Contract sprayers and larger growers need to treat fields that are too wet, steep or small for a tractor boom. They need a battery crop-spraying drone that two people can unload from a pickup, fill at the field edge and send off again within minutes. It must lay fine, even droplets, stop dripping when spraying stops, follow the crop's height, see obstacles ahead and send the pilot a picture.

We are a specialist maker selling through farm-machinery dealers, who do the repairs with ordinary hand tools. The drone is splashed with spray mix, hosed down daily and carried over farm tracks. It packs for the road by hand, without tools, and no single slip of the hand may release anything that carries flight loads.

It must take the 18-cell packs that dealers already charge: 68.4 V, 30 Ah, 240 A, 13.5 kg, body 250 x 125 x 306 mm. They hang by side shoulders and plug in downward.

We have machining, sheet-metal and assembly shops, and regular suppliers of mouldings, castings, extrusions, composites, tube work, rubber, coatings and circuit boards.

| Need | Target or limit |
|---|---|
| Liquid carried | 45 litres, 45 kg |
| Spray rate, total | at least 8 L/min |
| Flight with a full tank, on 80% of the pack | at least 7 min |
| Greatest thrust | at least 2 x full weight |
| Mass, empty, with pack | at most 60 kg |
| Width and length, rotors turning | at most 3.5 m each |
| Height of the shut filler | at most 900 mm |
| Clearance under tank and pumps | at least 120 mm |
| Width on the road, blades not counted | at most 800 mm |
| Volume | 400 a year |
| Factory cost without pack | about 6,000 euros |

---

**What has to be lifted, and for how long**

The parts come to about 55 kg with the pack, and leads and hoses to about 2 kg. I budget 57 kg empty, so the full craft weighs 102 kg, or 1,001 N. Eighty per cent of the pack is 2,052 x 0.8 = 1,642 Wh. Spending that in no less than 7 minutes allows 14.1 kW. This number, with the 3.5 m limit, settles the rotors.

Six rotors in a ring, with 200 mm between tips, would have to shrink to 1.03 m propellers to stay within 3.5 m. That gives 5.0 m² of disc. Four propellers of 1,422 mm (56 inch) give 6.4 m² and need two fewer motors, controllers, arms and latches, which the cost aim wants badly. I take four, though losing one drive then loses the craft. That hazard stays open: the flight controller must hold it inside a fence clear of people, by a margin still to be worked out and put to the buyer.

Each rotor then carries 1,001 / 4 = 250 N. The drive draws about 47 A there, so four take 12.9 kW, and pumps, atomisers and electronics add 0.9 kW. A 48-inch propeller raises the drives' share by 56/48, to 15 kW, and the total passes the limit.

At blade height the rotor axes stand about 1,703 mm apart across the front and 1,618 mm from front to rear. The tightest tip gap is 196 mm.

**Direct drive**

A geared motor would be smaller, but brings a gearbox to seal and service. I use a 138 x 25 mm wound stator and its magnets, bought as a set, at 45 rpm/V. Hover needs 14.2 N m against 15 N m rated, and 250 N against 265 N rated thrust. For three seconds the drive gives 38 N m and 590 N.

We turn base, bell and shaft ourselves. Two 6003 bearings carry the shaft. The lower one is pressed in and takes the lift, and the upper one floats on a wave spring. Each motor leans 2.5°, which adds to yaw control. Blades are bought in balanced pairs and swing on pivots 45 mm from the shaft.

**Where 45 litres can sit**

The atomisers hang below the arms, so the arms lie 555 mm above the ground and the frame's top at 590 mm. A 45 litre tank on a footprint of 390 x 380 mm is about 300 mm deep. Stood on the frame, with 59 mm of neck and lid, it would bring the filler to about 950 mm. So the tank drops through the frame and rests on its shoulders, and the shut lid tops out at 807 mm. The pumps beneath still clear the ground by 154 mm.

That makes the frame a ladder: two side rails 306 mm apart, two cross beams and a corner block at each joint. The rails are a 27 x 70 mm extrusion in 6061, sawn and drilled. Three walls are 4 mm thick because they are tapped, and the inner one is 2 mm. The corners carry arm, leg and beam loads together, so they are milled from 7075.

The tank is rotomoulded in HDPE, 4 mm thick. A blow mould would give a cheaper tank but a dearer tool, and 400 a year won't repay it. Rotomoulded sizes wander, so the four tank mounts slide 2.5 mm each way before they are tightened. The pack hangs behind the tank, on acetal guides screwed to the rails.

**Arms that pass each other**

Rotors this far out can't travel at 800 mm unless the arms fold. Front arms fold back and rear arms forward, so on upright pins they would meet at one height. I lean the front pins 8° and the rear pins 13°. Folded, the outer ends of the front arms rise to 644 mm and those of the rear arms drop to about 405 mm. Moulded clips on the rails hold the tubes.

The worst load is 590 N at a rear rotor, 804 mm from the joint: 474 N m. In the 50 x 2 mm carbon tube at the sleeve's mouth this gives 590 x 744 / 3,480 = 126 MPa. Aluminium tube of that size would add about a kilogram over four arms.

At the joint the upper faces of sleeve and hinge base press together, while pin and latch hook hold the rest. The pin's lower bush sits about 47 mm below the bearing faces and the hook 30 mm below. Shared evenly, each holds 474 / 0.078 = 6 kN. If the pin did it alone it would see 10 kN. I allow 12 kN, which is 154 MPa in one section of a 10 mm hardened pin.

A screwed collar would also lock the joint, but it can be left half tight. A sprung lever snaps over the catch pin as the arm swings open, and load draws it further shut. A second hook, the trigger, holds the same pin from the other side. Folding takes two acts: press the trigger and lift the lever. The catch pin is eccentric, to take up wear.

The levers are investment cast, since 1,600 a year would cost too much to mill with their slot and spring seats. With 6 kN on the hook, its neck bends to a little over 200 MPa, and hover gives 42% of that. Cast aluminium would yield at about the peak. I use hardened 17-4 PH stainless steel, which yields above 700 MPa but adds 0.7 kg over the four levers. Bases and sleeves are milled from 7075, because their bores must line up.

**Spray, covers and legs**

Two pumps under the tank each feed one side through a flow meter, an 8 mm hose in each arm and a check valve at each atomiser. Each pump is rated at 8 L/min, so hoses and valves may take half. The atomisers are spinning discs, which make fine droplets at low pressure. Their stalks fold up under the arms.

Pod guards are polypropylene and covers ASA, all injection moulded. The legs are bent 30 mm aluminium tube, splayed 10° and tied by two crossbars. The front bar carries the forward and ground radars. The camera looks out of the nose.

**Leads**

Spraying with a full tank takes 201 A of the pack's 240 A. Short 50 mm² leads run from the pack's socket to a power board in the tail, and an AWG10 pair runs to each drive, bolted on by lugs. Leads cross the fold beside the pin with slack and have no plug there to corrode. Rubber grommets grip them at the beams and in the tubes. Each pump and atomiser has its own fuse. The flight controller can be fed through either of two fuses.

**Building and mending it**

The ladder goes together first, then legs, radars, nose and tail pans with their boards, and the pack's socket. Arms are built on the bench with motors, leads and hoses, then pinned to the frame. The tank is lowered in, and covers, blades and pack follow. For service the tank lifts out after four screws, two plugs and two push fittings. An arm comes off by its pin, catch pin, lugs, plugs and hose, once its leads are freed from ties, clips and beam grommets. Hex keys, spanners, screwdrivers and a cutter do both jobs.

**Check against the brief**

- Liquid: lift not yet shown. At 57 kg empty, hover takes 250 N of the drives' rated 265 N, a thin margin on a budgeted mass. The craft must be weighed and balanced, and a drive run at that thrust until its heat settles. At the 60 kg limit hover takes 105 x 9.81 / 4 = 258 N, and the craft's centre of mass would have to lie within about 20 mm of the rotors' middle, fore and aft. I estimate 48.7 litres to the brim, still to be measured.
- Spray rate: to be tested.
- Flight time: to be tested. 1,642 Wh / 13.8 kW gives 7.1 minutes. At the 60 kg limit it would be 6.9, short of the need, so the empty craft must be kept to about 58 kg.
- Thrust: missed at the pack's rated current, and still to be tested. By the drives' rating it is 4 x 590 / 1,001 = 2.4 times the weight for three seconds, but all four then draw about 4 x 160 = 640 A, from a pack rated for 240 A without end and through a socket rated for 300 A. Twice the weight still takes about 4 x 47 x 2^1.5 + 13 = 545 A at 68.4 V, and more as the pack sags. Socket, power board and pack terminals must be rated for the current measured at that thrust, and the pack shown to give it. The flight controller caps the throttle to stay within what they bear. If the pack falls short, the buyer must choose between less liquid and less thrust.
- Mass: 57 kg is a budget, to be weighed. The limit leaves 3 kg, but the flight time only about 1 kg.
- Width and length: met, 3.13 m and 3.04 m against 3.5 m.
- Filler: met, 807 mm against 900 mm.
- Clearance: met, 154 mm against 120 mm.
- Road width: met, about 680 mm of the 800 mm, over the folded latches with the stalks up. The blades stand out well past this. They need a rack, which is still to be designed, since taking them off needs a hex key.
- Folding by hand, with two acts to release: met in the layout for the arms. Packing without tools is missed until the blades have their rack. The clips' grip is to be tested. The pack has a latch on each side, and must be shown not to free both in one movement.
- Cost: not costed, and to be priced against about 6,000 euros before release. Four rotors, sawn extrusions, the rotomoulded tank and cast levers serve it.
- Droplets and dripping: to be tested. The valves open at 0.3 bar against 0.05 bar from a full tank, so only what is left below them can drip.
- Crop height, obstacles, picture, unloading and turnaround: to be tried. Radars, camera and radio are in the model, and without its pack the craft weighs about 43.5 kg between two people.

Lever, catch pin and the drilled, glued arm tube must pass a proof load together before anything flies at full thrust.

The covers shed spray and drain but aren't watertight, so units and plugs are sealed types and the boards are coated. Whether that stands daily hosing and spray mix is open until a wired craft has been through both. The atomisers report no speed, so a stalled disc goes unseen: they need a speed signal and a wire for it. There is no stop button: the radio disarms the motors and the pack's switch cuts everything. Nobody can reach that switch past turning blades, so the flight controller also stops the motors if the link drops on the ground.

The model that follows has no rack for the blades and no speed signal from the atomisers, and its socket, power board and terminals aren't rated for twice the weight. The rack must hold all eight folded blades over farm tracks, and go on and off by hand. All three must be worked out, and tried before release together with the flight controller's fence, throttle cap and motor stop.

design.py (build123d, millimetres) builds the pieces and their assembly, and ends with product, the parts list, where each made piece names the folder of its shop programs. Its other words: bodies: what moves as one, the first standing still; joins: how the copies of a body hold; joints: a tree, each at 0 in the pose drawn; stops: copies that meet at the end of a range; followers: pushed along until they touch; springs: their two ends; order: each copy with the way it comes from, and how far; show: about six seconds of the product at work; set: formed after fitting; limbs: a latch, tab or flap that bends as part of its piece; carries: the load of its use; yearly: how many are made in a year; spec: the ratings, loads, sizes and flows of such a product; drives: what moves each axis; tools: tool points with their payload; balances: it walks, flies, swims or balances; harnesses: wires and cables with their ends, holds and runs, cut to length. Part 1 of 4:

FILE: design.py
"""Folding crop-spraying quadcopter: 18S pack, 45 litre drop-in tank, four direct drives and four disc atomisers. The nose points to -y."""
import math
from collections import defaultdict, namedtuple
from functools import cache

from build123d import *


# Layout
LEFT, RIGHT, FRONT, REAR = 1, -1, -1, 1
ARM_Z = 555
JOINT = {FRONT: (240, -340), REAR: (222, 294)}      # where sleeve and hinge base meet
SWEEP = {FRONT: 38, REAR: 40}
REACH = {FRONT: 772, REAR: 804}                     # joint to rotor axis
PIN_ROLL = {FRONT: 8, REAR: -13}                    # front arms fold back and up, rear arms forward and down
FOLD = {FRONT: 133.5, REAR: 133.5}
MOTOR_ROLL = 2.5                                    # the lean adds to the yaw torque
ROTOR_AT = {(RIGHT, FRONT): -86, (LEFT, FRONT): 73.5, (RIGHT, REAR): -82, (LEFT, REAR): -61}
DRAFT, RELIEF_W, RELIEF_DEPTH = 1, 2, 0.3           # the relief lets a grinding wheel run out
PITCH = {3: 0.5, 4: 0.7, 5: 0.8, 6: 1, 8: 1.25}
CLEAR = {3: 3.4, 4: 4.5, 5: 5.5, 6: 6.6, 8: 9}

# Frame
RAIL_X, RAIL_HOLLOW, RAIL_H, RAIL_WEB, RAIL_WALL = 165.5, 21, 70, 2, 4        # the three thick walls are tapped
RAIL_END = {FRONT: -262, REAR: 222}
RAIL_IN, RAIL_OUT = RAIL_X - RAIL_HOLLOW / 2 - RAIL_WEB, RAIL_X + RAIL_HOLLOW / 2 + RAIL_WALL
RAIL_TOP, RAIL_BOTTOM = ARM_Z + RAIL_H / 2, ARM_Z - RAIL_H / 2
CORNER_H, TONGUE_L, TONGUE_T = 61.8, 64, 7
BEAM_Y, BEAM_HALF, BEAM_T, BEAM_BOLT_Z, CORNER_TAIL = {FRONT: -352, REAR: 322}, 150, 16, 23, 12
BEAM_TOP, BEAM_BOTTOM = ARM_Z + CORNER_H / 2, ARM_Z - CORNER_H / 2
BEAM_TOP_SCREWS, BEAM_UNDER_SCREWS = (38, 100, 114), (50, 110)
CLIP_Y, CLIP_W, CLIP_BORE, CLIP_SCREW_Z = {FRONT: 147, REAR: -117}, 30, {FRONT: 55, REAR: 56.6}, {FRONT: (-24, 0), REAR: (0, 24)}
CLIP_FOOT, CLIP_JAW, CLIP_TAPER, CLIP_SEAT = 4, 4.5, 1.6, {FRONT: 0.75, REAR: 1.6}  # the slanting tube seats this far past the jaw's middle
CLIP_LIP, CLIP_ROOT = {FRONT: (9.1, 23.4), REAR: (7, 25.4)}, 27  # from the jaw's middle: the lip lies on the seated tube and lifts 3.8 mm to let it pass
MOUNT_Y, MOUNT_L, MOUNT_H, MOUNT_FOOT, MOUNT_SCREW = (-150, 52), 52, 24, 8, 18
MOUNT_SLIDE = 2.5                                   # each way: the mounts are set to the tank as it came out of its mould
GUIDE_Y, GUIDE_W, GUIDE_H, GUIDE_LIP, GUIDE_SCREW = 190, 44, 70, 6, 14
METER_Y, METER_SCREW, METER_OUT = 70, 18, 16

# Landing gear
LEG_D, LEG_WALL, LEG_BENDS, LEG_SPLAY, LEG_TOP_X = 30, 1.5, (85, 60, 60, 60, 60, 85), 10, 167
LEG_TOP_Y, LEG_RAKE = {FRONT: -320, REAR: 284}, {FRONT: 7.5, REAR: 13.5}
FOOT_Z, ARCH_Z, ARCH_TOP, ARCH_FOOT = 15, 92, 100, 178
SOCKET_TOP_D, SOCKET_D, SOCKET_L, SOCKET_HEAD, SOCKET_BOLT, SOCKET_FLAT, SOCKET_STEP = 56, 42, 70, 24, 56, 19, 9
SOCKET_SCREWS = {FRONT: [(158, -313), (168, -333)], REAR: [(157, 283), (156, 299)]}
BAR_D, BAR_WALL, BAR_Z, BAR_GAP = 20, 1.5, 260, 19
TEE_WALL, TEE_L, TEE_REACH, TEE_BOLT, TEE_ANGLE, TEE_SCREWS = 3.5, 60, 56, 45, 9.8, [(22, 23), (25, -15)]
RADAR_Z, RADAR_SCREW, BRACKET_T, BRACKET_W, BRACKET_Z, BRACKET_L = 287, (22, 17), 2.28, 66, 236, 52

# Fold: x along the arm from the joint, y toward the pin
TUBE_D, TUBE_WALL, TUBE_START, TUBE_END = 50, 2, 4, -58
PIN_AT, PIN_D, BUSH_D, BUSH_L, BUSH_PRESS, EYE_R = (-21, 39), 10, 12, 16, 0.04, 10
PIN_HEAD_H, PIN_FLATS = 4, 13
BASE_L, BASE_W, BASE_H, BASE_FLANGE, FORK_GAP, BASE_SCREW, CABLE_BORE = 40, 64, 70, 8, 52, (20, 19), 30
SLEEVE_L, SLEEVE_D, SLEEVE_SCREW_X, BUSH_FLANGE = 60, 58, 48, 1
KNUCKLE_H = FORK_GAP - 2 * BUSH_FLANGE - 0.1
CATCH_AT, CATCH_D, LEVER_AT, LEVER_PIN_D, LEVER_H, LEVER_OPEN = (-14, -43), 8, (30, -44), 5, 28, 13
CATCH_BAR, CATCH_TAIL, CATCH_THROW, CATCH_STUD = 10, 6.5, 0.5, (-31, -45)
CATCH_AXIS = (CATCH_AT[0], CATCH_AT[1] + CATCH_THROW)
SPRING_X, SPRING_D, SPRING_WIRE, SPRING_SEAT, SPRING_FITTED, SPRING_FREE = (10, 42), 8, 1.1, -27.5, 17.5, 21.5      # the lever's and the trigger's
SPRING_END = SPRING_SEAT - SPRING_FITTED
HOOK_FACE, HOOK_REACH, LEVER_END = CATCH_AT[0] - CATCH_D / 2 - 0.03, 4, 138
TRIGGER_T, TRIGGER_SLOT, TRIGGER_PLAY, TRIGGER_TOE, TRIGGER_OPEN = 3.42, 4, 0.4, -32.7, 10

# Drive: z along the rotor axis from the arm's axis, x outward
CLAMP_FROM, CLAMP_TO, CLAMP_TOP, CLAMP_W, EAR_Y, EAR_Z, EAR_BOTTOM = -126, 30, 30, 80, 9, -33, -39
CLAMP_BOLTS, KNUCKLE_BOLTS, SLIT, SLIT_END = (-114, -72), (-13, 13), 4.8, -24
FLANGE_Y, MOTOR_SCREWS, ESC_SCREWS, LEAD_X = 34, (-18, 18), (-118, -88), -49
MOUNT_BORE, TUBE_SEAT, TUBE_LEAD, KEY_X, KEY_Y = 48.5, TUBE_D + 0.1, 0.8, -103, 29      # the tube stops on the shoulder of its seat, and a screw keys it
MOTOR_D, RING_BORE, RING_Z, BELL_TOP, BELL_T, VENTS, VENT_W = 148, 144, (45, 86), 95, 3.5, 18, 17
STATOR_D, STATOR_BORE, STATOR_Z, SLOTS, POLES, VENT_R = 138, 90, (56, 81), 36, 42, 57.5
SHAFT_D, BEARING_D, BEARING_W, BEARING_Z = 17, 35, 10, (39, 71)     # bearing 6003
SHAFT_FLANGE_Z, SPIGOT_D, HUB_SCREW = (83, 90), 12, (10, 17)
RETAINER_D, RETAINER_T = 22, 2.5
HUB_TOP, HUB_W, PIVOT_R, ROOT_T, ROOT_D, WASHER_T, STRAP_T = 110, 36, 45, 11, 40, 1, 5
PIVOT_D, PIVOT_PLAY, PIVOT_WELL = 14, 0.2, (20.5, 1.8)      # the bolt tightens on a sleeve; an O-ring in the well presses the washers on the root
BLADE_Z = HUB_TOP + PIVOT_PLAY + WASHER_T + ROOT_T / 2
STRAP_Z = BLADE_Z + ROOT_T / 2 + WASHER_T
BLADE_FOLD, BLADE_WASHER, FRICTION_WASHER = 106, (PIVOT_D + 0.3, HUB_W), (6.3, 38)
# radius, leading edge, trailing edge, thickness, camber, twist, droop: a 56 x 20 inch propeller
BLADE_ROWS = [(61, 17, -17, 10, 0, 0, 0), (76, 19, -19, 10.4, 0, 0, 0), (95, 23, -30, 11.5, 0.3, 7, 0), (125, 28, -49, 12, 2, 18, 0), (165, 34, -66, 12, 3.5, 22, 0),
              (220, 36, -68, 12, 4.5, 20, 0), (300, 34, -61, 11, 4.5, 15.5, -1), (400, 31, -52, 9, 4, 12, -4), (500, 27, -44, 7, 3.4, 9.5, -9),
              (590, 21, -38, 5, 2.8, 8, -16), (660, 13, -34, 4, 2, 7, -23), (711, 0, -31, 2.8, 1.2, 6.5, -30)]
# shares of chord, camber, the aerofoil's thickness and the neck's: the mass lies forward, near the lift
BLADE_SECTION = [(0, 0, 0.35, 0.45), (0.05, 0.45, 0.76, 0.68), (0.15, 0.82, 1, 0.9), (0.3, 1, 0.87, 1), (0.55, 0.82, 0.27, 0.92), (0.8, 0.42, 0.04, 0.55), (1, 0, 0, 0.1)]
BLADE_EDGE, BLADE_NECK = 1, (76, 125)               # the trailing edge's thickness; where the neck blends into the aerofoil
GUARD_WALL, GUARD_SCREW = 2, (-32, 26)
GUARD_PROFILE = [(70, -42), (87, -14), (91, 24), (79, 42)]
GUARD_NECK, GUARD_NECK_Y = [(-134, 34), (-134, -20), (-130, -47), (-103, -47), (-98, -42), (-40, -42), (-40, 34)], 46
GUARD_CUFF = [(-131, 30), (-131, -13), (-111, -13), (-104, 30)]     # raised over the clamp
HOSE_D, HOSE_HOLE_X = 8, 56

# Atomiser: from the knuckle's pivot
STALK_AT, STALK_EYE_R, STALK_WALL, STALK_SWING = (0, 16, -85), 20, 2.5, 90
STALK_ROWS = [(-21, 25, 40, 8), (-105, 33, 46, 13), (-145, 54, 55, 26), (-163, 55, 56, 27)]     # z, along the arm, across it, corner
STALK_SCREW_Z, ATOMISER_END, DISC_Z, DISC_D, INLET_Y = -156, -226, -234, 72, 34

# Tank
TANK_WALL, TANK_R, TANK_FLOOR, TANK_TOP, SHOULDER_Z = 4, 20, 208, 748, RAIL_TOP + MOUNT_H
HEAD_PLAN = [(107, -262), (197, -122), (197, 66), (150, 130)]
HEAD_FRONT = [(197, RAIL_TOP + 1), (197, 712), (158, TANK_TOP)]
HEAD_SIDE = [(-262, RAIL_TOP + 1), (130, RAIL_TOP + 1), (130, 722), (100, TANK_TOP), (-105, TANK_TOP), (-262, 682)]
BELLY_X, PANEL_STEP = 146, 2
PANELS = [[(-123, 272), (-8, 272), (25, 390), (25, 530), (-123, 530)], [(-100, 305), (-28, 305), (0, 400), (0, 505), (-100, 505)]]
BELLY_PLAN = [(128, -222), (BELLY_X, -190), (BELLY_X, 84), (115, 122)]
BELLY_FRONT = [(112, TANK_FLOOR), (BELLY_X, 262), (BELLY_X, 660)]
BELLY_SIDE = [(-222, 238), (-60, TANK_FLOOR), (62, TANK_FLOOR), (62, 340), (122, 520), (122, 660), (-222, 660)]
FILLER_AT, FILLER_TILT, NECK_D, NECK_H, LID_D = (118, -45, 745), 10, 104, 31.5, 128
GASKET_T, GASKET_SQUEEZE, GASKET_BORE = 3, 1, 88                    # closed-cell EPDM, stretched over the mouth
LID_PIN, LID_OPEN, CATCH_OPEN = (-71, 44), 210.5, 11               # open, it lies on the tank
PUMP_AT, PUMP_INLET_X, PUMP_SCREWS = (22, 180), 40, (14, 66)
PORT_D, STUB_OUT, DRAIN_Y, DRAIN_D = 25, 20.6, -30, 20

# Covers and electrics
COVER_WALL, SEAM_Z, BELT_Z, FLOOR_Z, DECK_Z, SKIRT_Z = 2.5, 578, 555, 505, 604, 592
LAP_H, LAP_T, RIB_T, RIB_H, RIB_X, PLUG_WELL_Z = 3, 1.2, 1.5, 5, (20, 68, 94), 608
PLAN = {FRONT: [(88, -495), (151, -452), (179, -411), (186, -238)], REAR: [(166, 236), (166, 395), (100, 445)]}
CHIN = {FRONT: [24, 14, 5, 2, 5, 14, 24, 29], REAR: [4, 14, 18, 14, 4, 2]}
COVER_CUT = {FRONT: -356, REAR: 335}                # the side walls end at the hinges
BAY_END = {FRONT: -268, REAR: 282}
COVER_SCREWS = {FRONT: [(112, -458, SEAM_Z), (158, -412, SEAM_Z)], REAR: [(142, 385, SEAM_Z), (56, 429, SKIRT_Z)]}
STUB_AT, STUB_D, STUB_TOP = (159, -352), 40, 653
CAMERA_Y, CAMERA_Z, CAMERA_W, CAMERA_SCREW, LAMP_X = -484, 528, 104, (30, -457), 34
ROD_AT, ROD_L, ROD_KNEE, ROD_LEAN = (-128, -374), 160, 16, 7
BOARD_Z, BOARD_T = 517, 2
BOARD = {FRONT: (172, 72, -404), REAR: (210, 76, 380)}              # width, depth, y
BOARD_SCREW_IN, PACK_PITCH = 5, 28
VOLTS, AMPS = 68.4, {"pack": 201, "drive": 47, "phase": 70, "atomiser": 2.2, "pump": 1.8, "avionics": 0.25}      # spraying with a full tank
# Screw terminals for the heavy leads' lugs: thread, y, and the x of minus and plus
TERMINALS = {"pack": (8, -20, (-PACK_PITCH / 2, PACK_PITCH / 2)), "drive 1": (5, 28, (58, 73)), "drive 2": (5, 28, (-58, -73)), "drive 3": (5, 28, (43, 28)), "drive 4": (5, 28, (-43, -28))}
TERMINAL = {8: ("Pack terminal", 16, 13, 3), 5: ("Drive terminal", 9, 10, 1.5)}       # name, width, height, the lug's thickness
TERMINAL_PITCH, TERMINAL_HOLE = 2.54, 1.5
POLARITY = {"minus": "GND", "plus": "VBAT"}
TRUNK = "VFC VAUX VDISC1 VDISC2 +5V ESC3 DISC3 PUMP1 FLOW1 GND GND GND GND VSENSE ESC4 DISC4 PUMP2 FLOW2"
# Sealed sockets, with another number of pins for each kind of lead: reference, kind, place (and turn) on the board, nets from pin 1 on
SOCKETS = {REAR: {"trunk": ("J1", "MX23A", (-96, 10, 90), TRUNK),
                  "link 3": ("J2", "JWPF", (31, -13), "ESC3 GND"), "link 4": ("J3", "JWPF", (-31, -13, 180), "ESC4 GND"),
                  "disc 3": ("J4", "JWPF", (31, -28), "VDISC3 GND DISC3"), "disc 4": ("J5", "JWPF", (-31, -28, 180), "VDISC4 GND DISC4"),
                  "pump 1": ("J6", "JWPF", (46, -28), "VPUMP1 GND PUMP1 GND +5V FLOW1"), "pump 2": ("J7", "JWPF", (-46, -28, 180), "VPUMP2 GND PUMP2 GND +5V FLOW2")},
           FRONT: {"trunk": ("J1", "MX23A", (-75, -8, 90), TRUNK),
                   "disc 1": ("J2", "JWPF", (60, -16), "VDISC1 GND DISC1"), "disc 2": ("J3", "JWPF", (-57, -16), "VDISC2 GND DISC2"),
                   "controller": ("J4", "MX23A", (-8, 20), "+12V_FC +12V_FC TX RX PUMP1 PUMP2 FLOW1 FLOW2 ESC3 ESC4 DISC3 DISC4 VSENSE GND GND GND GND GND GND ESC2 DISC2 LAMP ESC1 DISC1 CANH CANL"),
                   "radio": ("J5", "JWPF", (-64, 22), "+12V GND TX RX VIDEO GND GND GND"), "camera": ("J6", "JWPF", (0, -21), "+12V_CAM GND LAMP VIDEO GND GND"),
                   "front radar": ("J7", "JWPF", (46, 22), "+12V_RADAR CANH CANL GND"), "ground radar": ("J8", "JWPF", (64, 22), "+12V_RADAR CANH CANL GND"),
                   "link 1": ("J9", "JWPF", (76, -18), "ESC1 GND"), "link 2": ("J10", "JWPF", (-46, 2), "ESC2 GND")}}
# Holes that grip the looms: (x, y, diameter)
GROMMET_T, GROMMET_OVER, GROMMET_SLIT, WINDOW_X, WINDOW = 6, 1, 0.5, 88, (104, 32, 8)
GROMMET = {"trunk": (32, 7.5, 8.5), "rear drive": (14, 6.5, 11.2), "front drive": (32, -6.5, 11.2), "pump": (12, -8, 8), "disc": (-4, 3, 4.8), "link": (45, 3, 3.2)}
RAIL_TIES, RAIL_TIE_Y, RAIL_TIE_PITCH = {"trunk": (18, 8.5), "drive": (-4, 11.2)}, -240, 12      # height and size of each loom; its tie passes two holes in the web
TUBE_PLUG, TUBE_PLUG_X = {"hose": (12, 0, HOSE_D), "drive": (-2, -8, 11.2), "disc": (-4, 9, 4.8), "link": (-11, 3, 3.2)}, 130
# the opening that each grommet fills (width, height, corner), and its holes
GROMMETS = {"Beam": (WINDOW, GROMMET), "Root": ((TUBE_D - 2 * TUBE_WALL, 0, 0), TUBE_PLUG), "Tip": ((MOUNT_BORE, 0, 0), {k: TUBE_PLUG[k] for k in ("hose", "disc")})}
P_CLIPS, P_CLIP_Z, P_CLIP_ARM, P_CLIP_TAB = {"front hose": (172, -140), "middle hose": (172, -45), "rear hose": (172, 134), "pump": (158, 170)}, RAIL_BOTTOM - 5, 11, 2.5
CONTROLLER_Y, CONTROLLER_SCREW, CONTROLLER_CASE, TRAY_T = -306, (42, 20), (96, 54, 22), 3.04
TRAY_TOP = BEAM_TOP + TRAY_T
BATTERY_W, BATTERY_Y, BATTERY_Z, PLUG_Z = 250, (150, 275), (320, 626), 606
BARB, BARB_ARM, BARB_T, BARB_Z = 3.5, 60, 3, RAIL_TOP - GUIDE_H - 0.1       # the pack's sprung latches hook 3 mm under the guides
BUSH_WAIST, BUSH_RIM, SOCKET_FOOT = 8, 1.5, 3                       # the socket floats 1 mm each way on rubber bushes
SOCKET_Z = BEAM_TOP + BUSH_RIM

UP, DOWN = (0, 0, 1), (0, 0, -1)
ON = (Align.CENTER, Align.CENTER, Align.MIN)
BOTH = (1, -1)
Bore = namedtuple("Bore", "at along d depth kind", defaults=["drill"])     # kind: drill, flat, ream or tap (then d and depth are the thread's)


def facing(at, out):
    return Plane(Vector(at), z_dir=Vector(out)).location


def spot(frame, *at):
    return (frame * Pos(*at)).position


def way(frame, *along):
    return spot(frame, *along) - frame.position


def mirrored(half):
    return half + [(-x, y) for x, y in reversed(half)]


def inset(points, by):
    """An anticlockwise outline with its sides moved inward, all alike or each by its own amount."""
    by = by if isinstance(by, list) else [by] * len(points)
    sides = []
    for (x0, y0), (x1, y1), d in zip(points, points[1:] + points[:1], by):
        length = math.hypot(x1 - x0, y1 - y0)
        a, b = (y0 - y1) / length, (x1 - x0) / length
        sides.append((a, b, a * x0 + b * y0 + d))
    return [((c * e - b * f) / (a * e - b * d), (a * f - c * d) / (a * e - b * d)) for (a, b, c), (d, e, f) in zip(sides[-1:] + sides, sides)]


def outline(points, radius=0):
    """A face through (x, y) or (x, y, corner radius)."""
    corners = [p[:2] for p in points]
    turning = sum(a[0] * b[1] - a[1] * b[0] for a, b in zip(corners, corners[1:] + corners[:1]))
    with BuildSketch(mode=Mode.PRIVATE) as sketch:
        Polygon(*(corners if turning > 0 else corners[::-1]), align=None)
        for x, y, *own in points:
            if r := own[0] if own else radius:
                fillet(sketch.vertices().sort_by_distance((x, y, 0))[0], r)
    return sketch.sketch.face()


def turned(profile):
    """A solid of revolution about z through (radius, z)."""
    with BuildPart(mode=Mode.PRIVATE) as part:
        revolve(Plane.XZ * outline(profile), Axis.Z)
    return part.part


def faceted(*rings):
    """A solid with flat facets through rings of (outline, z)."""
    with BuildPart(mode=Mode.PRIVATE) as part:
        loft([Plane.XY.offset(z) * outline(points) for points, z in rings], ruled=True)
    return part.part


def post(at, along, d, length, draft=0):
    end = d / 2 - length * math.tan(math.radians(draft))
    plane = Plane(Vector(at), z_dir=Vector(along))
    return Solid.make_cone(d / 2, end, length, plane) if draft else Solid.make_cylinder(d / 2, length, plane)


def block(xs, ys, zs):
    return Solid.make_box(*(abs(b - a) for a, b in (xs, ys, zs)), Plane((min(xs), min(ys), min(zs))))


def pilot(bore):
    """Diameter and depth of the drill under a thread."""
    return round(bore.d - PITCH[bore.d] + 0.01, 1), bore.depth + 2 * PITCH[bore.d]


def drilled(bores):
    """What drills, reamers and taps take out."""
    cuts = []
    for bore in bores:
        d, depth = pilot(bore) if bore.kind == "tap" else (bore.d, bore.depth)
        thread = [(bore.d / 2, bore.depth), (d / 2, bore.depth)] if bore.kind == "tap" else []
        point = 0.3 * d * (bore.kind != "flat")
        profile = [(0, -0.5), (bore.d / 2, -0.5), *thread, (d / 2, depth), (0, depth + point)]
        cuts.append(facing(bore.at, bore.along) * Solid.revolve(Face(Wire.make_polygon([(r, 0, z) for r, z in profile])), 360, Axis.Z))
    return cuts


def ring_profile(bore, d, z0, z1, edge=0.3):
    return [(bore / 2, z0), (d / 2 - edge, z0), (d / 2, z0 + edge), (d / 2, z1 - edge), (d / 2 - edge, z1), (bore / 2, z1)]


def arm_frame(side, end):
    heading = end * SWEEP[end] if side == LEFT else 180 - end * SWEEP[end]
    return Pos(side * JOINT[end][0], JOINT[end][1], ARM_Z) * Rot(0, 0, heading)


def hinge_frame(side, end):
    return arm_frame(side, end) * Rot(PIN_ROLL[end] if side != end else 180 - PIN_ROLL[end], 0, 0)


def pod_frame(side, end):
    return arm_frame(side, end) * Pos(REACH[end], 0, 0) * Rot(side * end * MOTOR_ROLL, 0, 0)


def stalk_frame(side, end):
    return pod_frame(side, end) * Rot(0, 0, 180 * (side == LEFT)) * Pos(STALK_AT)


def clip_centre(end):
    """Where the folded left arm passes its clip: out from the rail and up from the rail's middle."""
    folded = hinge_frame(LEFT, end) * Pos(*PIN_AT) * Rot(0, 0, FOLD[end]) * Pos(-PIN_AT[0], -PIN_AT[1])
    along = way(folded, 1, 0, 0)
    at = folded.position + along * ((CLIP_Y[end] - folded.position.Y) / along.Y)
    return at.X - RAIL_OUT + CLIP_SEAT[end], at.Z - ARM_Z


def leg_frame(side):
    """The leg's plane: x toward the tail, y up the slope."""
    splay = math.radians(LEG_SPLAY)
    return Plane((side * LEG_TOP_X, 0, BEAM_BOTTOM), x_dir=(0, 1, 0), z_dir=(math.cos(splay), 0, side * math.sin(splay))).location


def socket_frame(side, end):
    """z runs down the leg from the underside of the corner."""
    rake = math.radians(LEG_RAKE[end])
    frame = leg_frame(side)
    return Plane(spot(frame, LEG_TOP_Y[end], 0, 0), x_dir=way(frame, 0, 0, side), z_dir=way(frame, end * math.sin(rake), -math.cos(rake), 0)).location


def tee_frame(side, end):
    """z runs up the leg, and the crossbar leaves toward +x."""
    frame = socket_frame(side, end)
    down, inward = way(frame, *UP), Vector(-side, 0, 0)
    return Plane(frame.position + down * ((BAR_Z - BEAM_BOTTOM) / down.Z), x_dir=inward - down * inward.dot(down), z_dir=-down).location


FILLER = Pos(FILLER_AT) * Rot(0, FILLER_TILT, 0)
RADAR = Pos(0, tee_frame(LEFT, FRONT).position.Y, BAR_Z)


# ---------------------------------------------------------------- Frame
def tongue_screws(end):
    return [(RAIL_END[end] - end * y, z) for y in (10, TONGUE_L / 2, TONGUE_L - 10) for z in (-20, 20)]


def rail_section(side):
    with BuildSketch(mode=Mode.PRIVATE) as section:
        with Locations((side * (RAIL_WALL - RAIL_WEB) / 2, 0)):
            RectangleRounded(RAIL_OUT - RAIL_IN, RAIL_H, 2)
        Rectangle(RAIL_HOLLOW, RAIL_H - 2 * RAIL_WALL, mode=Mode.SUBTRACT)
    return section.sketch.face()


def rail_bores(side):
    face, inward = side * (RAIL_OUT - RAIL_X), (-side, 0, 0)
    return [*[Bore((face, y, z), inward, CLEAR[5], RAIL_WALL + 1) for end in BOTH for y, z in tongue_screws(end)],
            *[Bore((face, CLIP_Y[end], z), inward, 4, 7, "tap") for end in BOTH for z in CLIP_SCREW_Z[end]],
            *[Bore((side * (RAIL_IN - RAIL_X), RAIL_TIE_Y, z + s * RAIL_TIE_PITCH / 2), (side, 0, 0), 5, RAIL_WEB + 1) for z, _ in RAIL_TIES.values() for s in BOTH],
            *[Bore((0, GUIDE_Y + s * GUIDE_SCREW, RAIL_H / 2), DOWN, 4, 7, "tap") for s in BOTH],
            *[Bore((0, y + s * MOUNT_SCREW, RAIL_H / 2), DOWN, 4, 7, "tap") for y in MOUNT_Y for s in BOTH],
            *[Bore((0, METER_Y + s * METER_SCREW, -RAIL_H / 2), UP, 4, 7, "tap") for s in BOTH],
            *[Bore((side * (x - RAIL_X + math.copysign(P_CLIP_ARM, RAIL_X - x)), y, -RAIL_H / 2), UP, 3, 6, "tap") for x, y in P_CLIPS.values()]]


def make_rail(side):
    with BuildPart() as rail:
        extrude(Plane.XZ.offset(-RAIL_END[REAR]) * rail_section(side), RAIL_END[REAR] - RAIL_END[FRONT])
        add(drilled(rail_bores(side)), mode=Mode.SUBTRACT)
    return rail.part


def corner_section(side, end):
    """A tongue for the rail, a seat for the hinge base, a boss for the leg socket and a tail for the cross beam."""
    seat = lambda x, y: tuple(spot(arm_frame(LEFT, end), x - BASE_L, -end * y, 0))[:2]
    web, rail, beam, tail = RAIL_OUT - RAIL_WALL, RAIL_END[end], BEAM_Y[end], BEAM_HALF + CORNER_TAIL
    boss = [(*seat(0, -41.5), 3.3), (165, 308), (tail, 312, 3.3)] if end == REAR else [seat(0, -BASE_W / 2), (tail, -342, 3.3)]
    inner = [(BEAM_HALF, 276, 4)] if end == REAR else [(BEAM_HALF, -305, 4), (165, -305, 4)]
    points = [(web - TONGUE_T, rail - end * TONGUE_L), (web, rail - end * TONGUE_L), (web, rail + end * 3.4, 3.3), (web + 8, rail + end * 3.4),
              seat(-20, BASE_W / 2), seat(0, BASE_W / 2), *boss, (tail, beam + end * 10), (BEAM_HALF, beam + end * 10), *inner,
              (*seat(-20, -20), 4), (*seat(-20, 20), 4), (web + 3, rail + end * 14, 4), (web - TONGUE_T, rail + end * 10, 4)]
    return outline([(side * x, *rest) for x, *rest in points], 1)


def base_screws():
    return [(a * BASE_SCREW[0], b * BASE_SCREW[1]) for a in BOTH for b in BOTH]


def corner_bores(side, end):
    hinge = Pos(0, 0, -ARM_Z) * hinge_frame(side, end)
    back, inward = way(hinge, -1, 0, 0), (-side, 0, 0)
    return [Bore(spot(hinge, -BASE_L, 0, 0), back, CABLE_BORE, 21, "flat"),
            *[Bore(spot(hinge, -BASE_L, y, z), back, 6, 14, "tap") for y, z in base_screws()],
            *[Bore((side * (RAIL_OUT - RAIL_WALL), y, z), inward, 5, 11, "tap") for y, z in tongue_screws(end)],
            *[Bore((side * (BEAM_HALF + CORNER_TAIL), BEAM_Y[end], s * BEAM_BOLT_Z), inward, CLEAR[8], 13) for s in BOTH],
            *[Bore((side * x, y, CORNER_H / 2), DOWN, CLEAR[6], CORNER_H + 1) for x, y in SOCKET_SCREWS[end]]]


def make_corner(side, end, holes=True):
    with BuildPart() as corner:
        extrude(corner_section(side, end), CORNER_H / 2, both=True)
        if holes:
            add(drilled(corner_bores(side, end)), mode=Mode.SUBTRACT)
    return corner.part


BEAM_BORES = [*[Bore((s * BEAM_HALF, 0, z * BEAM_BOLT_Z), (-s, 0, 0), 8, 21, "tap") for s in BOTH for z in BOTH],
              *[Bore((s * x, 0, CORNER_H / 2), DOWN, 4, 10, "tap") for s in BOTH for x in BEAM_TOP_SCREWS],
              *[Bore((s * x, 0, -CORNER_H / 2), UP, 4, 10, "tap") for s in BOTH for x in BEAM_UNDER_SCREWS]]


def make_cross_beam():
    with BuildPart() as beam:
        with BuildSketch(Plane.XZ):
            Rectangle(2 * BEAM_HALF, CORNER_H)
            RectangleRounded(52, 42, 8, mode=Mode.SUBTRACT)
            with Locations((WINDOW_X, 0), (-WINDOW_X, 0)):          # cable windows
                RectangleRounded(*WINDOW, mode=Mode.SUBTRACT)
        extrude(amount=BEAM_T / 2, both=True)
        add(drilled(BEAM_BORES), mode=Mode.SUBTRACT)
    return beam.part


def slit_angle(kind, x, y):
    """Each hole is slit to the nearest edge, so that the grommet goes round the laid looms and is then pushed home along them."""
    return math.copysign(90, y) if kind == "Beam" else math.degrees(math.atan2(y, x))


def make_grommet(kind):
    """Grips the looms and keeps them off the edges: in a cross beam's window, or at an end of an arm."""
    (wide, high, corner), holes = GROMMETS[kind]
    with BuildPart() as grommet:
        with BuildSketch():
            RectangleRounded(wide + GROMMET_OVER, high + GROMMET_OVER, corner) if high else Circle((wide + GROMMET_OVER) / 2)
            for x, y, d in holes.values():
                with Locations((x, y)):
                    Circle(d / 2, mode=Mode.SUBTRACT)
                    Rectangle(30, GROMMET_SLIT, rotation=slit_angle(kind, x, y), align=(Align.MIN, Align.CENTER), mode=Mode.SUBTRACT)
        extrude(amount=GROMMET_T)
    return grommet.part


def make_p_clip():
    with BuildPart() as clip:
        with BuildSketch(Plane.XZ):
            Circle(RAIL_BOTTOM - P_CLIP_Z)
            with Locations((0, RAIL_BOTTOM - P_CLIP_Z)):
                Rectangle(P_CLIP_ARM + 5, P_CLIP_TAB, align=(Align.MIN, Align.MAX))
            Circle(HOSE_D / 2, mode=Mode.SUBTRACT)
        extrude(amount=5, both=True)
        add(post((P_CLIP_ARM, 0, 0), UP, CLEAR[3], 10), mode=Mode.SUBTRACT)
    return clip.part


def clip_bores(end):
    return [b for z in CLIP_SCREW_Z[end] for b in (Bore((50, z, 0), (-1, 0, 0), 8, 41), Bore((CLIP_FOOT, z, 0), (-1, 0, 0), CLEAR[4], 6))]


def make_arm_clip(end, holes=True):
    """x out from the rail, y up. The sprung jaw holds a folded arm: the high clip a front arm, the low clip a rear arm, whose weight pulls out with 15 N."""
    (x, y), up, r, (reach, lip) = clip_centre(end), -end, CLIP_BORE[end] / 2, CLIP_LIP[end]
    y *= up
    back = y + r + 0.8 + CLIP_JAW
    below, above = [(0, -34), (14, -34), (x - 22, y - r - 10), (x, y - r - 3.8)], [(x - 41, back), (10, 36), (0, 34)]
    jaw = [(x + 17, back - CLIP_TAPER), (x + reach + 0.5, back - CLIP_JAW), (x + reach - 3, back - CLIP_TAPER), (x - CLIP_ROOT + 3, back)]     # it tapers, and follows the lip
    with BuildPart() as clip:
        extrude(outline([*below, (x + 10, y - r - 3.2), (x + 10, y), (x + 17, y), *jaw, *above], 1), CLIP_W / 2, taper=0.6)
        add(post((x, y, 0), UP, 2 * r, CLIP_W, -0.6) - block((x, x + 40), (y + 10, y + 40), (0, CLIP_W)), mode=Mode.SUBTRACT)
        mouth = [(3, 0.3 - r, 0), (40, 3 - r, 0), (40, r + 6, 0), (19, r + 2, 0), (reach, lip, 1), (reach - 4, r + 0.8, 0), (-CLIP_ROOT, r + 0.8, 4), (-CLIP_ROOT, 0, 0)]
        rings = [[(x + a, y + b, corner) for (a, b), (*_, corner) in zip(inset([p[:2] for p in mouth], -out), mouth)] for out in (0, 0.32)]
        add(faceted(*zip(rings, (0, CLIP_W))), mode=Mode.SUBTRACT)
        pocket = inset([*below, (x - 5, back), *above], [2.5, 2.5, 2.5, 6, CLIP_JAW - 0.6, 2.5, 2.5, CLIP_FOOT - 0.2])
        walls = [post((x, y, 0), UP, 2 * r + 5.4, CLIP_W, DRAFT), faceted(*[([(x - deep, y), (x, y), (x, y + 40), (x - deep, y + 40)], z) for deep, z in ((CLIP_ROOT + 3, 0), (CLIP_ROOT + 2.5, CLIP_W))])]
        add(faceted((inset(pocket, 0.2), 1.3), (pocket, CLIP_W / 2)) - walls, mode=Mode.SUBTRACT)
        add([block((CLIP_FOOT, 12), (up * z - 4.2, up * z + 4.2), (0, 1.3)) for z in CLIP_SCREW_Z[end]], mode=Mode.SUBTRACT)
        mirror(about=Plane.XY)
        if up < 0:
            mirror(about=Plane.XZ, mode=Mode.REPLACE)
        if holes:
            add(drilled(clip_bores(end)), mode=Mode.SUBTRACT)
    return clip.part


TANK_MOUNT_BORES = [Bore((-9, 0, MOUNT_H / 2 - 2), (-1, 0, 0), CLEAR[5], 11)]


def make_tank_mount():
    with BuildPart() as mount:
        extrude(outline([(BELLY_X + 1 - RAIL_X, -MOUNT_L / 2), (12.5, -MOUNT_L / 2), (12.5, -10), (-9, -10, 5), (-9, 10, 5), (12.5, 10), (12.5, MOUNT_L / 2),
                         (BELLY_X + 1 - RAIL_X, MOUNT_L / 2)], 2), MOUNT_H)
        add(block((-30, BELLY_X + 3.5 - RAIL_X), (-MOUNT_L, MOUNT_L), (MOUNT_H - 2, MOUNT_H)), mode=Mode.SUBTRACT)      # clears the tank's blend
        for z, wide in ((0, 5), (MOUNT_FOOT, 8.5)):
            with BuildSketch(Plane.XY.offset(z)), GridLocations(1, 2 * MOUNT_SCREW, 1, 2):
                SlotCenterToCenter(2 * MOUNT_SLIDE, wide)
            extrude(amount=MOUNT_H, mode=Mode.SUBTRACT)
        add(drilled(TANK_MOUNT_BORES), mode=Mode.SUBTRACT)
    return mount.part


GUIDE_T = RAIL_IN - BATTERY_W / 2 - 0.5
GUIDE_BORES = [Bore((s * GUIDE_SCREW, GUIDE_H / 2 + GUIDE_LIP, RAIL_IN - RAIL_X), (0, -1, 0), CLEAR[4], GUIDE_LIP + 1) for s in BOTH]


def make_battery_guide():
    with BuildPart() as guide:
        with BuildSketch():
            Rectangle(GUIDE_W, GUIDE_H)
        extrude(amount=GUIDE_T)
        groove = mirrored([(10.3, -GUIDE_H), (10.3, GUIDE_H / 2 - 8), (13.5, GUIDE_H / 2 + 1)])
        extrude(Plane.XY.offset(GUIDE_T) * outline(groove), -8, mode=Mode.SUBTRACT)
        with BuildSketch(Plane.XY.offset(9)), Locations((0, (GUIDE_H + GUIDE_LIP) / 2)):      # it hangs on the rail by this lip
            Rectangle(GUIDE_W, GUIDE_LIP)
        extrude(amount=-29)
        add(drilled(GUIDE_BORES), mode=Mode.SUBTRACT)
    return guide.part


# ---------------------------------------------------------------- Landing gear
def leg_points():
    """Corners of the tube's centre line, in the leg's plane."""
    level = lambda z: (z - BEAM_BOTTOM) / math.cos(math.radians(LEG_SPLAY))
    halves = []
    for end in (FRONT, REAR):
        rake = math.radians(LEG_RAKE[end])
        halves.append([(LEG_TOP_Y[end] + end * SOCKET_HEAD * math.sin(rake), -SOCKET_HEAD * math.cos(rake)),
                       (LEG_TOP_Y[end] - end * level(FOOT_Z) * math.tan(rake), level(FOOT_Z)), (end * ARCH_FOOT, level(FOOT_Z)), (end * ARCH_TOP, level(ARCH_Z))])
    return halves[0] + halves[1][::-1]


def leg_bores():
    frames = [leg_frame(LEFT).inverse() * socket_frame(LEFT, end) for end in BOTH]
    return [Bore(spot(f, 0, LEG_D / 2, SOCKET_BOLT), way(f, 0, -1, 0), CLEAR[5], LEG_D + 1) for f in frames]


def make_leg():
    with BuildPart() as leg:
        with BuildLine() as path:
            FilletPolyline(*leg_points(), radius=LEG_BENDS)
        line = path.wire()
        with BuildSketch(Plane(line @ 0, x_dir=UP, z_dir=line % 0)):
            Circle(LEG_D / 2)
            Circle(LEG_D / 2 - LEG_WALL, mode=Mode.SUBTRACT)
        sweep(path=line)
        add(drilled(leg_bores()), mode=Mode.SUBTRACT)
    return leg.part


SOCKET_PROFILE = [(0, -10), (SOCKET_TOP_D / 2, -10), (SOCKET_TOP_D / 2, 14), (SOCKET_D / 2, 46), (SOCKET_D / 2, SOCKET_L - 2), (SOCKET_D / 2 - 2, SOCKET_L),
                  (LEG_D / 2 + 1, SOCKET_L), (LEG_D / 2 + 0.1, SOCKET_L - 1), (LEG_D / 2 + 0.1, SOCKET_HEAD), (0, SOCKET_HEAD)]


def socket_bores(side, end):
    own = socket_frame(side, end).inverse()
    return [*[Bore(spot(own, side * x, y, BEAM_BOTTOM), way(own, *DOWN), 6, 10.5, "tap") for x, y in SOCKET_SCREWS[end]],
            *[Bore((0, s * SOCKET_D / 2, SOCKET_BOLT), (0, -s, 0), 13, SOCKET_D / 2 - SOCKET_FLAT, "flat") for s in BOTH],
            Bore((0, SOCKET_FLAT, SOCKET_BOLT), (0, -1, 0), CLEAR[5], SOCKET_D)]


def make_leg_socket(side, end):
    with BuildPart() as socket:
        add(turned(SOCKET_PROFILE))
        split(bisect_by=Plane((0, 0, 0), z_dir=way(socket_frame(side, end).inverse(), *DOWN)))
        add(socket_frame(side, end).inverse() * arm_frame(side, end) * block((-BASE_L - 0.5, 0), (-90, 90), (BEAM_BOTTOM - ARM_Z - SOCKET_STEP, 0)), mode=Mode.SUBTRACT)
        add(drilled(socket_bores(side, end)), mode=Mode.SUBTRACT)
    return socket.part


def crossbar_half(end):
    return round(tee_frame(LEFT, end).position.X - BAR_GAP)


CROSSBAR_BORES = [Bore((s * (tee_frame(LEFT, FRONT).position.X - TEE_BOLT), BAR_D / 2, 0), (0, -1, 0), CLEAR[4], BAR_D + 1) for s in BOTH]
AIM = Vector(0, 1, 0).rotate(Axis.X, math.degrees(math.asin(way(tee_frame(LEFT, FRONT), 0, 1, 0).Z)))
CROSSBAR_BORES.append(Bore(AIM * (BAR_D / 2), -AIM, CLEAR[3], BAR_D + 1))       # keeps the radar level


def make_crossbar():
    with BuildPart() as bar:
        with BuildSketch(Plane.YZ):
            Circle(BAR_D / 2)
            Circle(BAR_D / 2 - BAR_WALL, mode=Mode.SUBTRACT)
        extrude(amount=crossbar_half(FRONT), both=True)
        add(drilled(CROSSBAR_BORES), mode=Mode.SUBTRACT)
    return bar.part


TEE_WAY = Vector(math.cos(math.radians(TEE_ANGLE)), 0, math.sin(math.radians(TEE_ANGLE)))


def make_tee(half):
    """Half of a clamp between leg and crossbar: the cap (1) takes the screws' heads, the body (-1) their threads."""
    out, face = Vector(0, half, 0), Plane.XZ.offset(-half * 0.4)
    with BuildPart() as tee:
        add(post((0, 0, -TEE_L / 2), UP, LEG_D + 2 * TEE_WALL, TEE_L + 6))
        add(post((0, 0, 0), TEE_WAY, BAR_D + 2 * TEE_WALL, TEE_REACH + 2))
        extrude(face * outline([(0, -23), (30, -23, 6), (42, 6), (27, 31, 6), (0, 31)]), -half * 3.6, taper=DRAFT)
        add(post(TEE_WAY * TEE_BOLT, out, 11, 14, DRAFT))
        if half < 0:
            add([post((x, 0, z), out, 9, 13, DRAFT) for x, z in TEE_SCREWS])
        extrude(face * outline([(-25, -25), (TEE_REACH + 4, -25), (TEE_REACH - 6, 33), (-25, 33)]), -half * 25, taper=DRAFT, mode=Mode.INTERSECT)
        add([post((0, 0, -TEE_L), UP, LEG_D, 2 * TEE_L), post((0, 0, 0), TEE_WAY, BAR_D + 0.2, 2 * TEE_REACH)], mode=Mode.SUBTRACT)
        add([post((x, 0, z), out, 4.5 if half > 0 else 3.3, 20, -0.6) for x, z in TEE_SCREWS] + [post(TEE_WAY * TEE_BOLT, out, CLEAR[4], 20)], mode=Mode.SUBTRACT)
    return tee.part


def saddle_section():
    """Across the crossbar: x toward the tail, y up."""
    with BuildSketch(mode=Mode.PRIVATE) as section:
        add(outline([(-BAR_D / 2, -23), (-5.5, -23), (-5.5, -13, 0.6), (13, -13, 12.9), (13, 13, 12.9), (-5.5, 13, 0.6), (-5.5, 23), (-BAR_D / 2, 23)], 1))
        Circle(BAR_D / 2, mode=Mode.SUBTRACT)
        Rectangle(BAR_D, BAR_D, align=(Align.MAX, Align.CENTER), mode=Mode.SUBTRACT)
    return section.sketch.face()


RADAR_SCREWS = [(a * RADAR_SCREW[0], b * RADAR_SCREW[1]) for a in BOTH for b in BOTH]
SADDLE_BORES = [Bore((x, -5.5, z), (0, -1, 0), CLEAR[3], 5) for x, z in RADAR_SCREWS] + [Bore((0, 13, 0), (0, -1, 0), CLEAR[3], 5)]
GROUND_SCREWS = [(s * 22, y) for s in BOTH for y in (-30, -54)]
BRACKET_TOP = 26


def make_radar_saddle():
    with BuildPart() as saddle:
        extrude(Plane.YZ * saddle_section(), BRACKET_W / 2, both=True)
        add(drilled(SADDLE_BORES), mode=Mode.SUBTRACT)
    return saddle.part


def make_radar_bracket():
    back, low, t = -BAR_D / 2, BRACKET_Z - BAR_Z - 4, BRACKET_T
    with BuildPart() as bracket:
        angle = [(back, BRACKET_TOP), (back - t, BRACKET_TOP), (back - t, low + t, 2.5), (back - BRACKET_L, low + t), (back - BRACKET_L, low), (back, low, 2.5 + t)]
        extrude(Plane.YZ * outline(angle), BRACKET_W / 2, both=True)
        add([post((x, back, z), (0, -1, 0), CLEAR[3], t) for x, z in RADAR_SCREWS + [(0, 0)]] + [post((x, y, low), UP, CLEAR[3], t) for x, y in GROUND_SCREWS], mode=Mode.SUBTRACT)
    return bracket.part


# ---------------------------------------------------------------- Fold
HINGE_BASE_BORES = [Bore((*PIN_AT, BASE_H / 2), DOWN, PIN_D, BASE_H + 1, "ream"), Bore((*CATCH_AXIS, BASE_H / 2), DOWN, CATCH_BAR + 0.03, 22, "ream"),
                    Bore((*CATCH_AXIS, BASE_H / 2), DOWN, CATCH_TAIL + 0.03, BASE_H + 1, "ream"),
                    *[Bore((BASE_FLANGE - BASE_L, y, z), (-1, 0, 0), CLEAR[6], BASE_FLANGE + 0.5) for y, z in base_screws()]]


def make_hinge_base():
    half, gap, jaw = BASE_W / 2, FORK_GAP / 2, LEVER_H / 2 + 1
    with BuildPart() as base:
        plan = [(-BASE_L, -half, 2), (-27, -half, 7), (-22, -51, 7), (-6, -51, 7), (0, -half, 2), (0, half, 2), (-11, 51, 11), (-32, 51, 11), (-BASE_L, half, 2)]
        extrude(outline(plan), BASE_H / 2, both=True)
        fork = [(60, -gap), (60, gap), (-29, gap, 5), (-29, jaw, 1), (-60, jaw), (-60, -jaw), (-29, -jaw, 1), (-29, -gap, 5)]
        extrude(Plane.YZ * outline(fork), BASE_FLANGE - BASE_L, mode=Mode.SUBTRACT)
        with BuildSketch(Plane.YZ):                                 # way for the leads, and a slot for the hose
            Circle(CABLE_BORE / 2)
            Rectangle(60, 14, align=(Align.MIN, Align.CENTER))
            with Locations((50, 0)):                                # room for the folded sleeve
                RectangleRounded(40, FORK_GAP, 5)
        extrude(amount=-BASE_L, mode=Mode.SUBTRACT)
        add(drilled(HINGE_BASE_BORES), mode=Mode.SUBTRACT)
    return base.part


SLEEVE_BORES = [Bore((*PIN_AT, KNUCKLE_H / 2), DOWN, BUSH_D, KNUCKLE_H + 1, "ream"), Bore((*LEVER_AT, 20), DOWN, LEVER_PIN_D - 0.03, 41, "ream"),
                *[Bore((x, -SLEEVE_D / 2, 0), (0, 1, 0), SPRING_D + 0.5, SLEEVE_D / 2 + SPRING_SEAT, "flat") for x in SPRING_X],
                *[Bore((SLEEVE_SCREW_X, 0, s * SLEEVE_D / 2), (0, 0, -s), 4, 7, "tap") for s in BOTH]]

def make_arm_sleeve():
    r, back = SLEEVE_D / 2, PIN_AT[1] + EYE_R
    with BuildPart() as sleeve:
        with BuildSketch(Plane.YZ):
            Circle(r)
        extrude(amount=SLEEVE_L)
        for length, sides in ((50, [(back, KNUCKLE_H)]), (37, [(back, KNUCKLE_H), (-51, 40)]), (8, [(back, KNUCKLE_H), (-51, 40)])):
            with BuildSketch(Plane.YZ) as section:
                RectangleRounded(50, BASE_H, 3) if length == 8 else Circle(r)
                for reach, high in sides:
                    with Locations((reach / 2, 0)):
                        Rectangle(abs(reach), high)
                fillet([v for v in section.vertices() if abs(v.X) < r and any(abs(abs(v.Y) - high / 2) < 0.01 and v.X * reach > 0 for reach, high in sides)], 6.5)
            extrude(amount=length)
        with BuildSketch():                                         # knuckle
            with Locations(PIN_AT):
                Circle(EYE_R)
                Rectangle(-PIN_AT[0], 2 * EYE_R, align=(Align.MIN, Align.CENTER))
        extrude(amount=KNUCKLE_H / 2, both=True)
        add([block((-40, -4), (20, 60), (-7, 7)), block((-1, 38), (-60, -r), (-LEVER_H / 2 - 0.3, LEVER_H / 2 + 0.3))], mode=Mode.SUBTRACT)
        with BuildSketch(Plane.XZ.offset(-back)):                   # lightening pockets
            with Locations((19, 0)), GridLocations(19, 28, 3, 2):
                RectangleRounded(16, 9, 3.5)
        extrude(amount=12, mode=Mode.SUBTRACT)
        add([post((TUBE_START, 0, 0), (1, 0, 0), TUBE_D + 0.1, SLEEVE_L), post((0, 0, 0), (1, 0, 0), TUBE_D - 2 * TUBE_WALL, SLEEVE_L)], mode=Mode.SUBTRACT)
        add(drilled(SLEEVE_BORES), mode=Mode.SUBTRACT)
    return sleeve.part


LEVER_BORES = [Bore((*LEVER_AT, LEVER_H / 2), DOWN, LEVER_PIN_D + 0.1, LEVER_H + 1, "ream")]


def lever_slots():
    """Open to the outside: the trigger's slot and a grip in the tail."""
    half = TRIGGER_SLOT / 2
    with BuildPart(mode=Mode.PRIVATE) as slots:
        add([block(xs, (-60, floor), (-half, half)) for xs, floor in (((-35, -12), -39.4), ((-12, 21), SPRING_END + 0.1), ((21, 55), -20), ((55, 68), -34))])
        with BuildSketch(Plane.XZ.offset(32)), Locations((LEVER_END - 13, 0)):
            SlotOverall(16, 5)
        extrude(amount=10)
    return slots.part


def make_latch_lever(bores=LEVER_BORES):
    """The hook pulls on a line just inside the pivot, so that load draws it shut. The heel rests on the sleeve, so that the catch pin meets the ramp. Hook and spring"""
    throat, tip, heel = CATCH_AT[1] + CATCH_D / 2 + 0.3, CATCH_AT[1] - HOOK_REACH, -SLEEVE_D / 2
    with BuildPart() as lever:
        plan = [(-32, -37.5, 1), (-20, tip, 1), (HOOK_FACE, tip, 0.6), (HOOK_FACE, throat, 1), (-9, throat, 2), (-2, -51, 4), (49, -51, 10), (64, -40, 10), (LEVER_END, -34, 2),
                (LEVER_END, -28, 2), (64, heel), (53, heel, 2), (49, -39, 1), (-0.5, -39, 2), (-6.5, -31, 1), (-28, -31, 3)]
        extrude(outline(plan), LEVER_H / 2, both=True)
        taper = [(-35, LEVER_H / 2), (42, LEVER_H / 2), (62, 7), (LEVER_END + 3, 5)]
        extrude(Plane.XZ * outline(taper + [(x, -z) for x, z in reversed(taper)]), 60, mode=Mode.INTERSECT)
        add([lever_slots(), *[post((x, SPRING_END, 0), (0, 1, 0), SPRING_D + 1, 12, -6) for x in SPRING_X]], mode=Mode.SUBTRACT)
        if bores:
            add(drilled(bores), mode=Mode.SUBTRACT)
    return lever.part


TRIGGER_BORES = [Bore((*LEVER_AT, TRIGGER_T), DOWN, LEVER_PIN_D + 0.1, TRIGGER_T + 1, "ream")]


def trigger_outline():
    face, throat, tip, seat = HOOK_FACE - TRIGGER_PLAY, CATCH_AT[1] - CATCH_D / 2, CATCH_AT[1] + HOOK_REACH - 1, SPRING_X[1]
    return outline([(-30, -49, 1), (-27, -54, 2), (-6, -54, 10), (8, -52, 10), (52, -52, 4), (62, -54, 1.5), (62, -48, 1.5), (54, -46, 2), (53, TRIGGER_TOE, 1), (49.5, TRIGGER_TOE, 1), (48.5, SPRING_END, 1),
                    (seat + 2, SPRING_END), (seat + 1.6, SPRING_END + 3, 0.6), (seat - 1.6, SPRING_END + 3, 0.6), (seat - 2, SPRING_END),
                    (36.5, SPRING_END), (35, -38, 4), (25, -38, 4), (23, SPRING_END - 0.5, 1), (-6, SPRING_END - 0.5, 2), (-10, throat, 2),
                    (face, throat, 1), (face, tip, 0.6), (face - 2, tip, 1)])


def make_latch_trigger():
    """A second hook that closes on the catch pin from the other side: the arm folds only while it is pressed and the lever is lifted. Its hook"""
    with BuildPart() as trigger:
        extrude(trigger_outline(), TRIGGER_T)
        add(drilled(TRIGGER_BORES), mode=Mode.SUBTRACT)
    return trigger.part


PIN_R, PIN_L, STUD_D, STUD_L = (PIN_D - 0.03) / 2, BASE_H + 0.1, 6, 11      # the nut tightens on the pin's shoulder, not on the fork
PIN_PROFILE = [(0, -PIN_L - STUD_L), (STUD_D / 2 - 0.7, -PIN_L - STUD_L), (STUD_D / 2, 0.7 - PIN_L - STUD_L), (STUD_D / 2, -PIN_L), (PIN_R - 0.4, -PIN_L), (PIN_R, 1 - PIN_L),
               (PIN_R, 0), (8, 0), (8, PIN_HEAD_H - 0.8), (7.2, PIN_HEAD_H), (0, PIN_HEAD_H)]
BUSH_IN, BUSH_OUT = (PIN_D + BUSH_PRESS) / 2, (BUSH_D + BUSH_PRESS) / 2     # the bore closes as the bush is pressed in
BUSH_PROFILE = [(BUSH_IN, -BUSH_L), (BUSH_OUT - 0.3, -BUSH_L), (BUSH_OUT, 0.8 - BUSH_L), (BUSH_OUT, 0), (9, 0), (9, BUSH_FLANGE), (BUSH_IN, BUSH_FLANGE)]
CATCH_NECK, CATCH_SLOT, CATCH_EDGE = LEVER_H + 2, 1.6, 0.5
RETAINER_PROFILE = ring_profile(6.4, RETAINER_D, 0, RETAINER_T)


def relief(r, shoulder):
    return turned([(r - RELIEF_DEPTH, shoulder - RELIEF_W), (r + 1, shoulder - RELIEF_W), (r + 1, shoulder), (r - RELIEF_DEPTH, shoulder)])


def make_hinge_pin():
    """Hardened: peak thrust shears it with up to 12 kN. A spanner holds it by its flats."""
    with BuildPart() as pin:
        add(turned(PIN_PROFILE))
        add([relief(PIN_R, 0), *[block((-9, 9), (s * PIN_FLATS / 2, s * 9), (0, PIN_HEAD_H)) for s in BOTH]], mode=Mode.SUBTRACT)
    return pin.part


def make_catch_pin():
    """Its eccentric neck is turned until the hook has no play; a lock nut then draws its shoulder onto the jaw."""
    with BuildPart() as pin:
        add([post((0, 0, z0), UP, d, z1 - z0) for d, z0, z1 in ((CATCH_BAR, CATCH_NECK / 2, BASE_H / 2), (CATCH_TAIL, CATCH_STUD[0], -CATCH_NECK / 2), (STUD_D, *CATCH_STUD[::-1]))])
        with Locations((0, -CATCH_THROW)):
            Cylinder(CATCH_D / 2, CATCH_NECK)
        chamfer([pin.edges().sort_by(Axis.Z)[k] for k in (0, -1)], CATCH_EDGE)
        with Locations((0, 0, BASE_H / 2)):                         # slot for the driver
            Box(2 * CATCH_BAR, CATCH_SLOT, 2 * CATCH_SLOT, mode=Mode.SUBTRACT)
    return pin.part


def make_round(profile):
    """Bushes, washers, spacers and rings."""
    with BuildPart() as piece:
        revolve(Plane.XZ * outline(profile), Axis.Z)
    return piece.part


def make_ring(bore, d, high):
    with BuildPart() as ring:
        with BuildSketch():
            Circle(d / 2)
            Circle(bore / 2, mode=Mode.SUBTRACT)
        extrude(amount=high)
    return ring.part


def make_arm_tube(end):
    with BuildPart() as tube:
        with BuildSketch(Plane.YZ.offset(TUBE_START)):
            Circle(TUBE_D / 2)
            Circle(TUBE_D / 2 - TUBE_WALL, mode=Mode.SUBTRACT)
        extrude(amount=REACH[end] + TUBE_END - TUBE_START)
        add(post((SLEEVE_SCREW_X, 0, -TUBE_D), UP, 4.2, 2 * TUBE_D), mode=Mode.SUBTRACT)
        for side in BOTH:                                           # a key hole for each hand sets the motor's lean
            add(hinge_frame(side, end).inverse() * pod_frame(side, end) * post((KEY_X, 0, 0), (0, 1, 0), 4.1, TUBE_D), mode=Mode.SUBTRACT)
    return tube.part


# ---------------------------------------------------------------- Drive
def mount_section():
    """A clamp for the arm tube under a table for motor and controller."""
    with BuildSketch(mode=Mode.PRIVATE) as section:
        Circle(TUBE_D / 2 + 3)
        add(outline(mirrored([(14, 18), (17, CLAMP_TOP - 4), (28, CLAMP_TOP - 4), (28, CLAMP_TOP - 8), (CLAMP_W / 2, CLAMP_TOP - 8), (CLAMP_W / 2, CLAMP_TOP)]), 0.8))
        add(outline(mirrored([(EAR_Y, EAR_BOTTOM), (EAR_Y, -20)]), 1))
        add(outline([(20, -7), (KEY_Y, -7), (KEY_Y, 7), (20, 7)], 1))
        Circle(MOUNT_BORE / 2, mode=Mode.SUBTRACT)
    return section.sketch.face()


MOTOR_MOUNT_BORES = [Bore((LEAD_X + 3, 0, CLAMP_TOP), DOWN, 24, 10), Bore((KEY_X, KEY_Y, 0), (0, -1, 0), 4, 7, "tap"),
                     *[Bore((x, s * FLANGE_Y, CLAMP_TOP), DOWN, CLEAR[d], 9) for s in BOTH for d, xs in ((5, MOTOR_SCREWS), (4, ESC_SCREWS)) for x in xs],
                     *[Bore((x, EAR_Y, EAR_Z), (0, -1, 0), CLEAR[5], 2 * EAR_Y + 1) for x in CLAMP_BOLTS + KNUCKLE_BOLTS],
                     *[Bore((GUARD_SCREW[0], s * CLAMP_W / 2, GUARD_SCREW[1]), (0, -s, 0), 4, 8.8, "tap") for s in BOTH]]


def make_motor_mount():
    with BuildPart() as mount:
        extrude(Plane.YZ.offset(CLAMP_FROM) * mount_section(), CLAMP_TO - CLAMP_FROM)
        with BuildSketch():                                         # the slit ends short of the knuckle, whose bolts bear on solid metal
            SlotCenterPoint((CLAMP_FROM, 0), (SLIT_END, 0), SLIT)
        extrude(amount=EAR_BOTTOM, mode=Mode.SUBTRACT)
        seat = [(0, CLAMP_FROM), (TUBE_SEAT / 2 + TUBE_LEAD, CLAMP_FROM), (TUBE_SEAT / 2, CLAMP_FROM + TUBE_LEAD), (TUBE_SEAT / 2, TUBE_END), (0, TUBE_END)]
        add(Rot(0, 90, 0) * turned(seat), mode=Mode.SUBTRACT)
        add(drilled(MOTOR_MOUNT_BORES), mode=Mode.SUBTRACT)
    return mount.part


SEAT_R, POCKET_R = STATOR_BORE / 2 - 0.02, BEARING_D / 2 - 0.005     # M7 for the lower bearing, which takes the lift
FLOAT_R, WAVE_H = BEARING_D / 2 + 0.005, 2                          # H7 for the upper one, which floats on a wave spring
MOTOR_BASE_PROFILE = [(POCKET_R + 0.5, CLAMP_TOP), (44, CLAMP_TOP), (44.5, CLAMP_TOP + 0.5), (44.5, 44), (70, 44), (70, 46.5), (47, 46.5), (47, STATOR_Z[0]), (SEAT_R, STATOR_Z[0]),
                      (SEAT_R, STATOR_Z[1] - 1), (SEAT_R - 0.6, STATOR_Z[1]), (FLOAT_R + 0.5, STATOR_Z[1]), (FLOAT_R, STATOR_Z[1] - 0.5), (FLOAT_R, BEARING_Z[1] - WAVE_H),
                      (15, BEARING_Z[1] - WAVE_H), (15, BEARING_Z[0] + BEARING_W), (POCKET_R, BEARING_Z[0] + BEARING_W), (POCKET_R, CLAMP_TOP + 0.5)]
MOTOR_BASE_BORES = [Bore((x, s * FLANGE_Y, CLAMP_TOP), UP, 5, 10, "tap") for x in MOTOR_SCREWS for s in BOTH]


def make_motor_base():
    with BuildPart() as base:
        add(turned(MOTOR_BASE_PROFILE))
        with BuildSketch(Plane.XY.offset(CLAMP_TOP)) as passages:   # air and water pass between four spokes
            Circle(41.5)
            Circle(21.5, mode=Mode.SUBTRACT)
            for x in MOTOR_SCREWS:
                Rectangle(90, 9, rotation=math.degrees(math.atan2(FLANGE_Y, x)), mode=Mode.SUBTRACT)
            fillet([v for v in passages.vertices() if abs(v.Y) > 1], 6.5)
        extrude(amount=60, mode=Mode.SUBTRACT)
        with BuildSketch(Plane.XY.offset(40)):                      # air inlets, one of which passes the phase leads
            with PolarLocations(VENT_R, 12):
                Circle(10.4)
        extrude(amount=10, mode=Mode.SUBTRACT)
        add(drilled(MOTOR_BASE_BORES), mode=Mode.SUBTRACT)
    return base.part
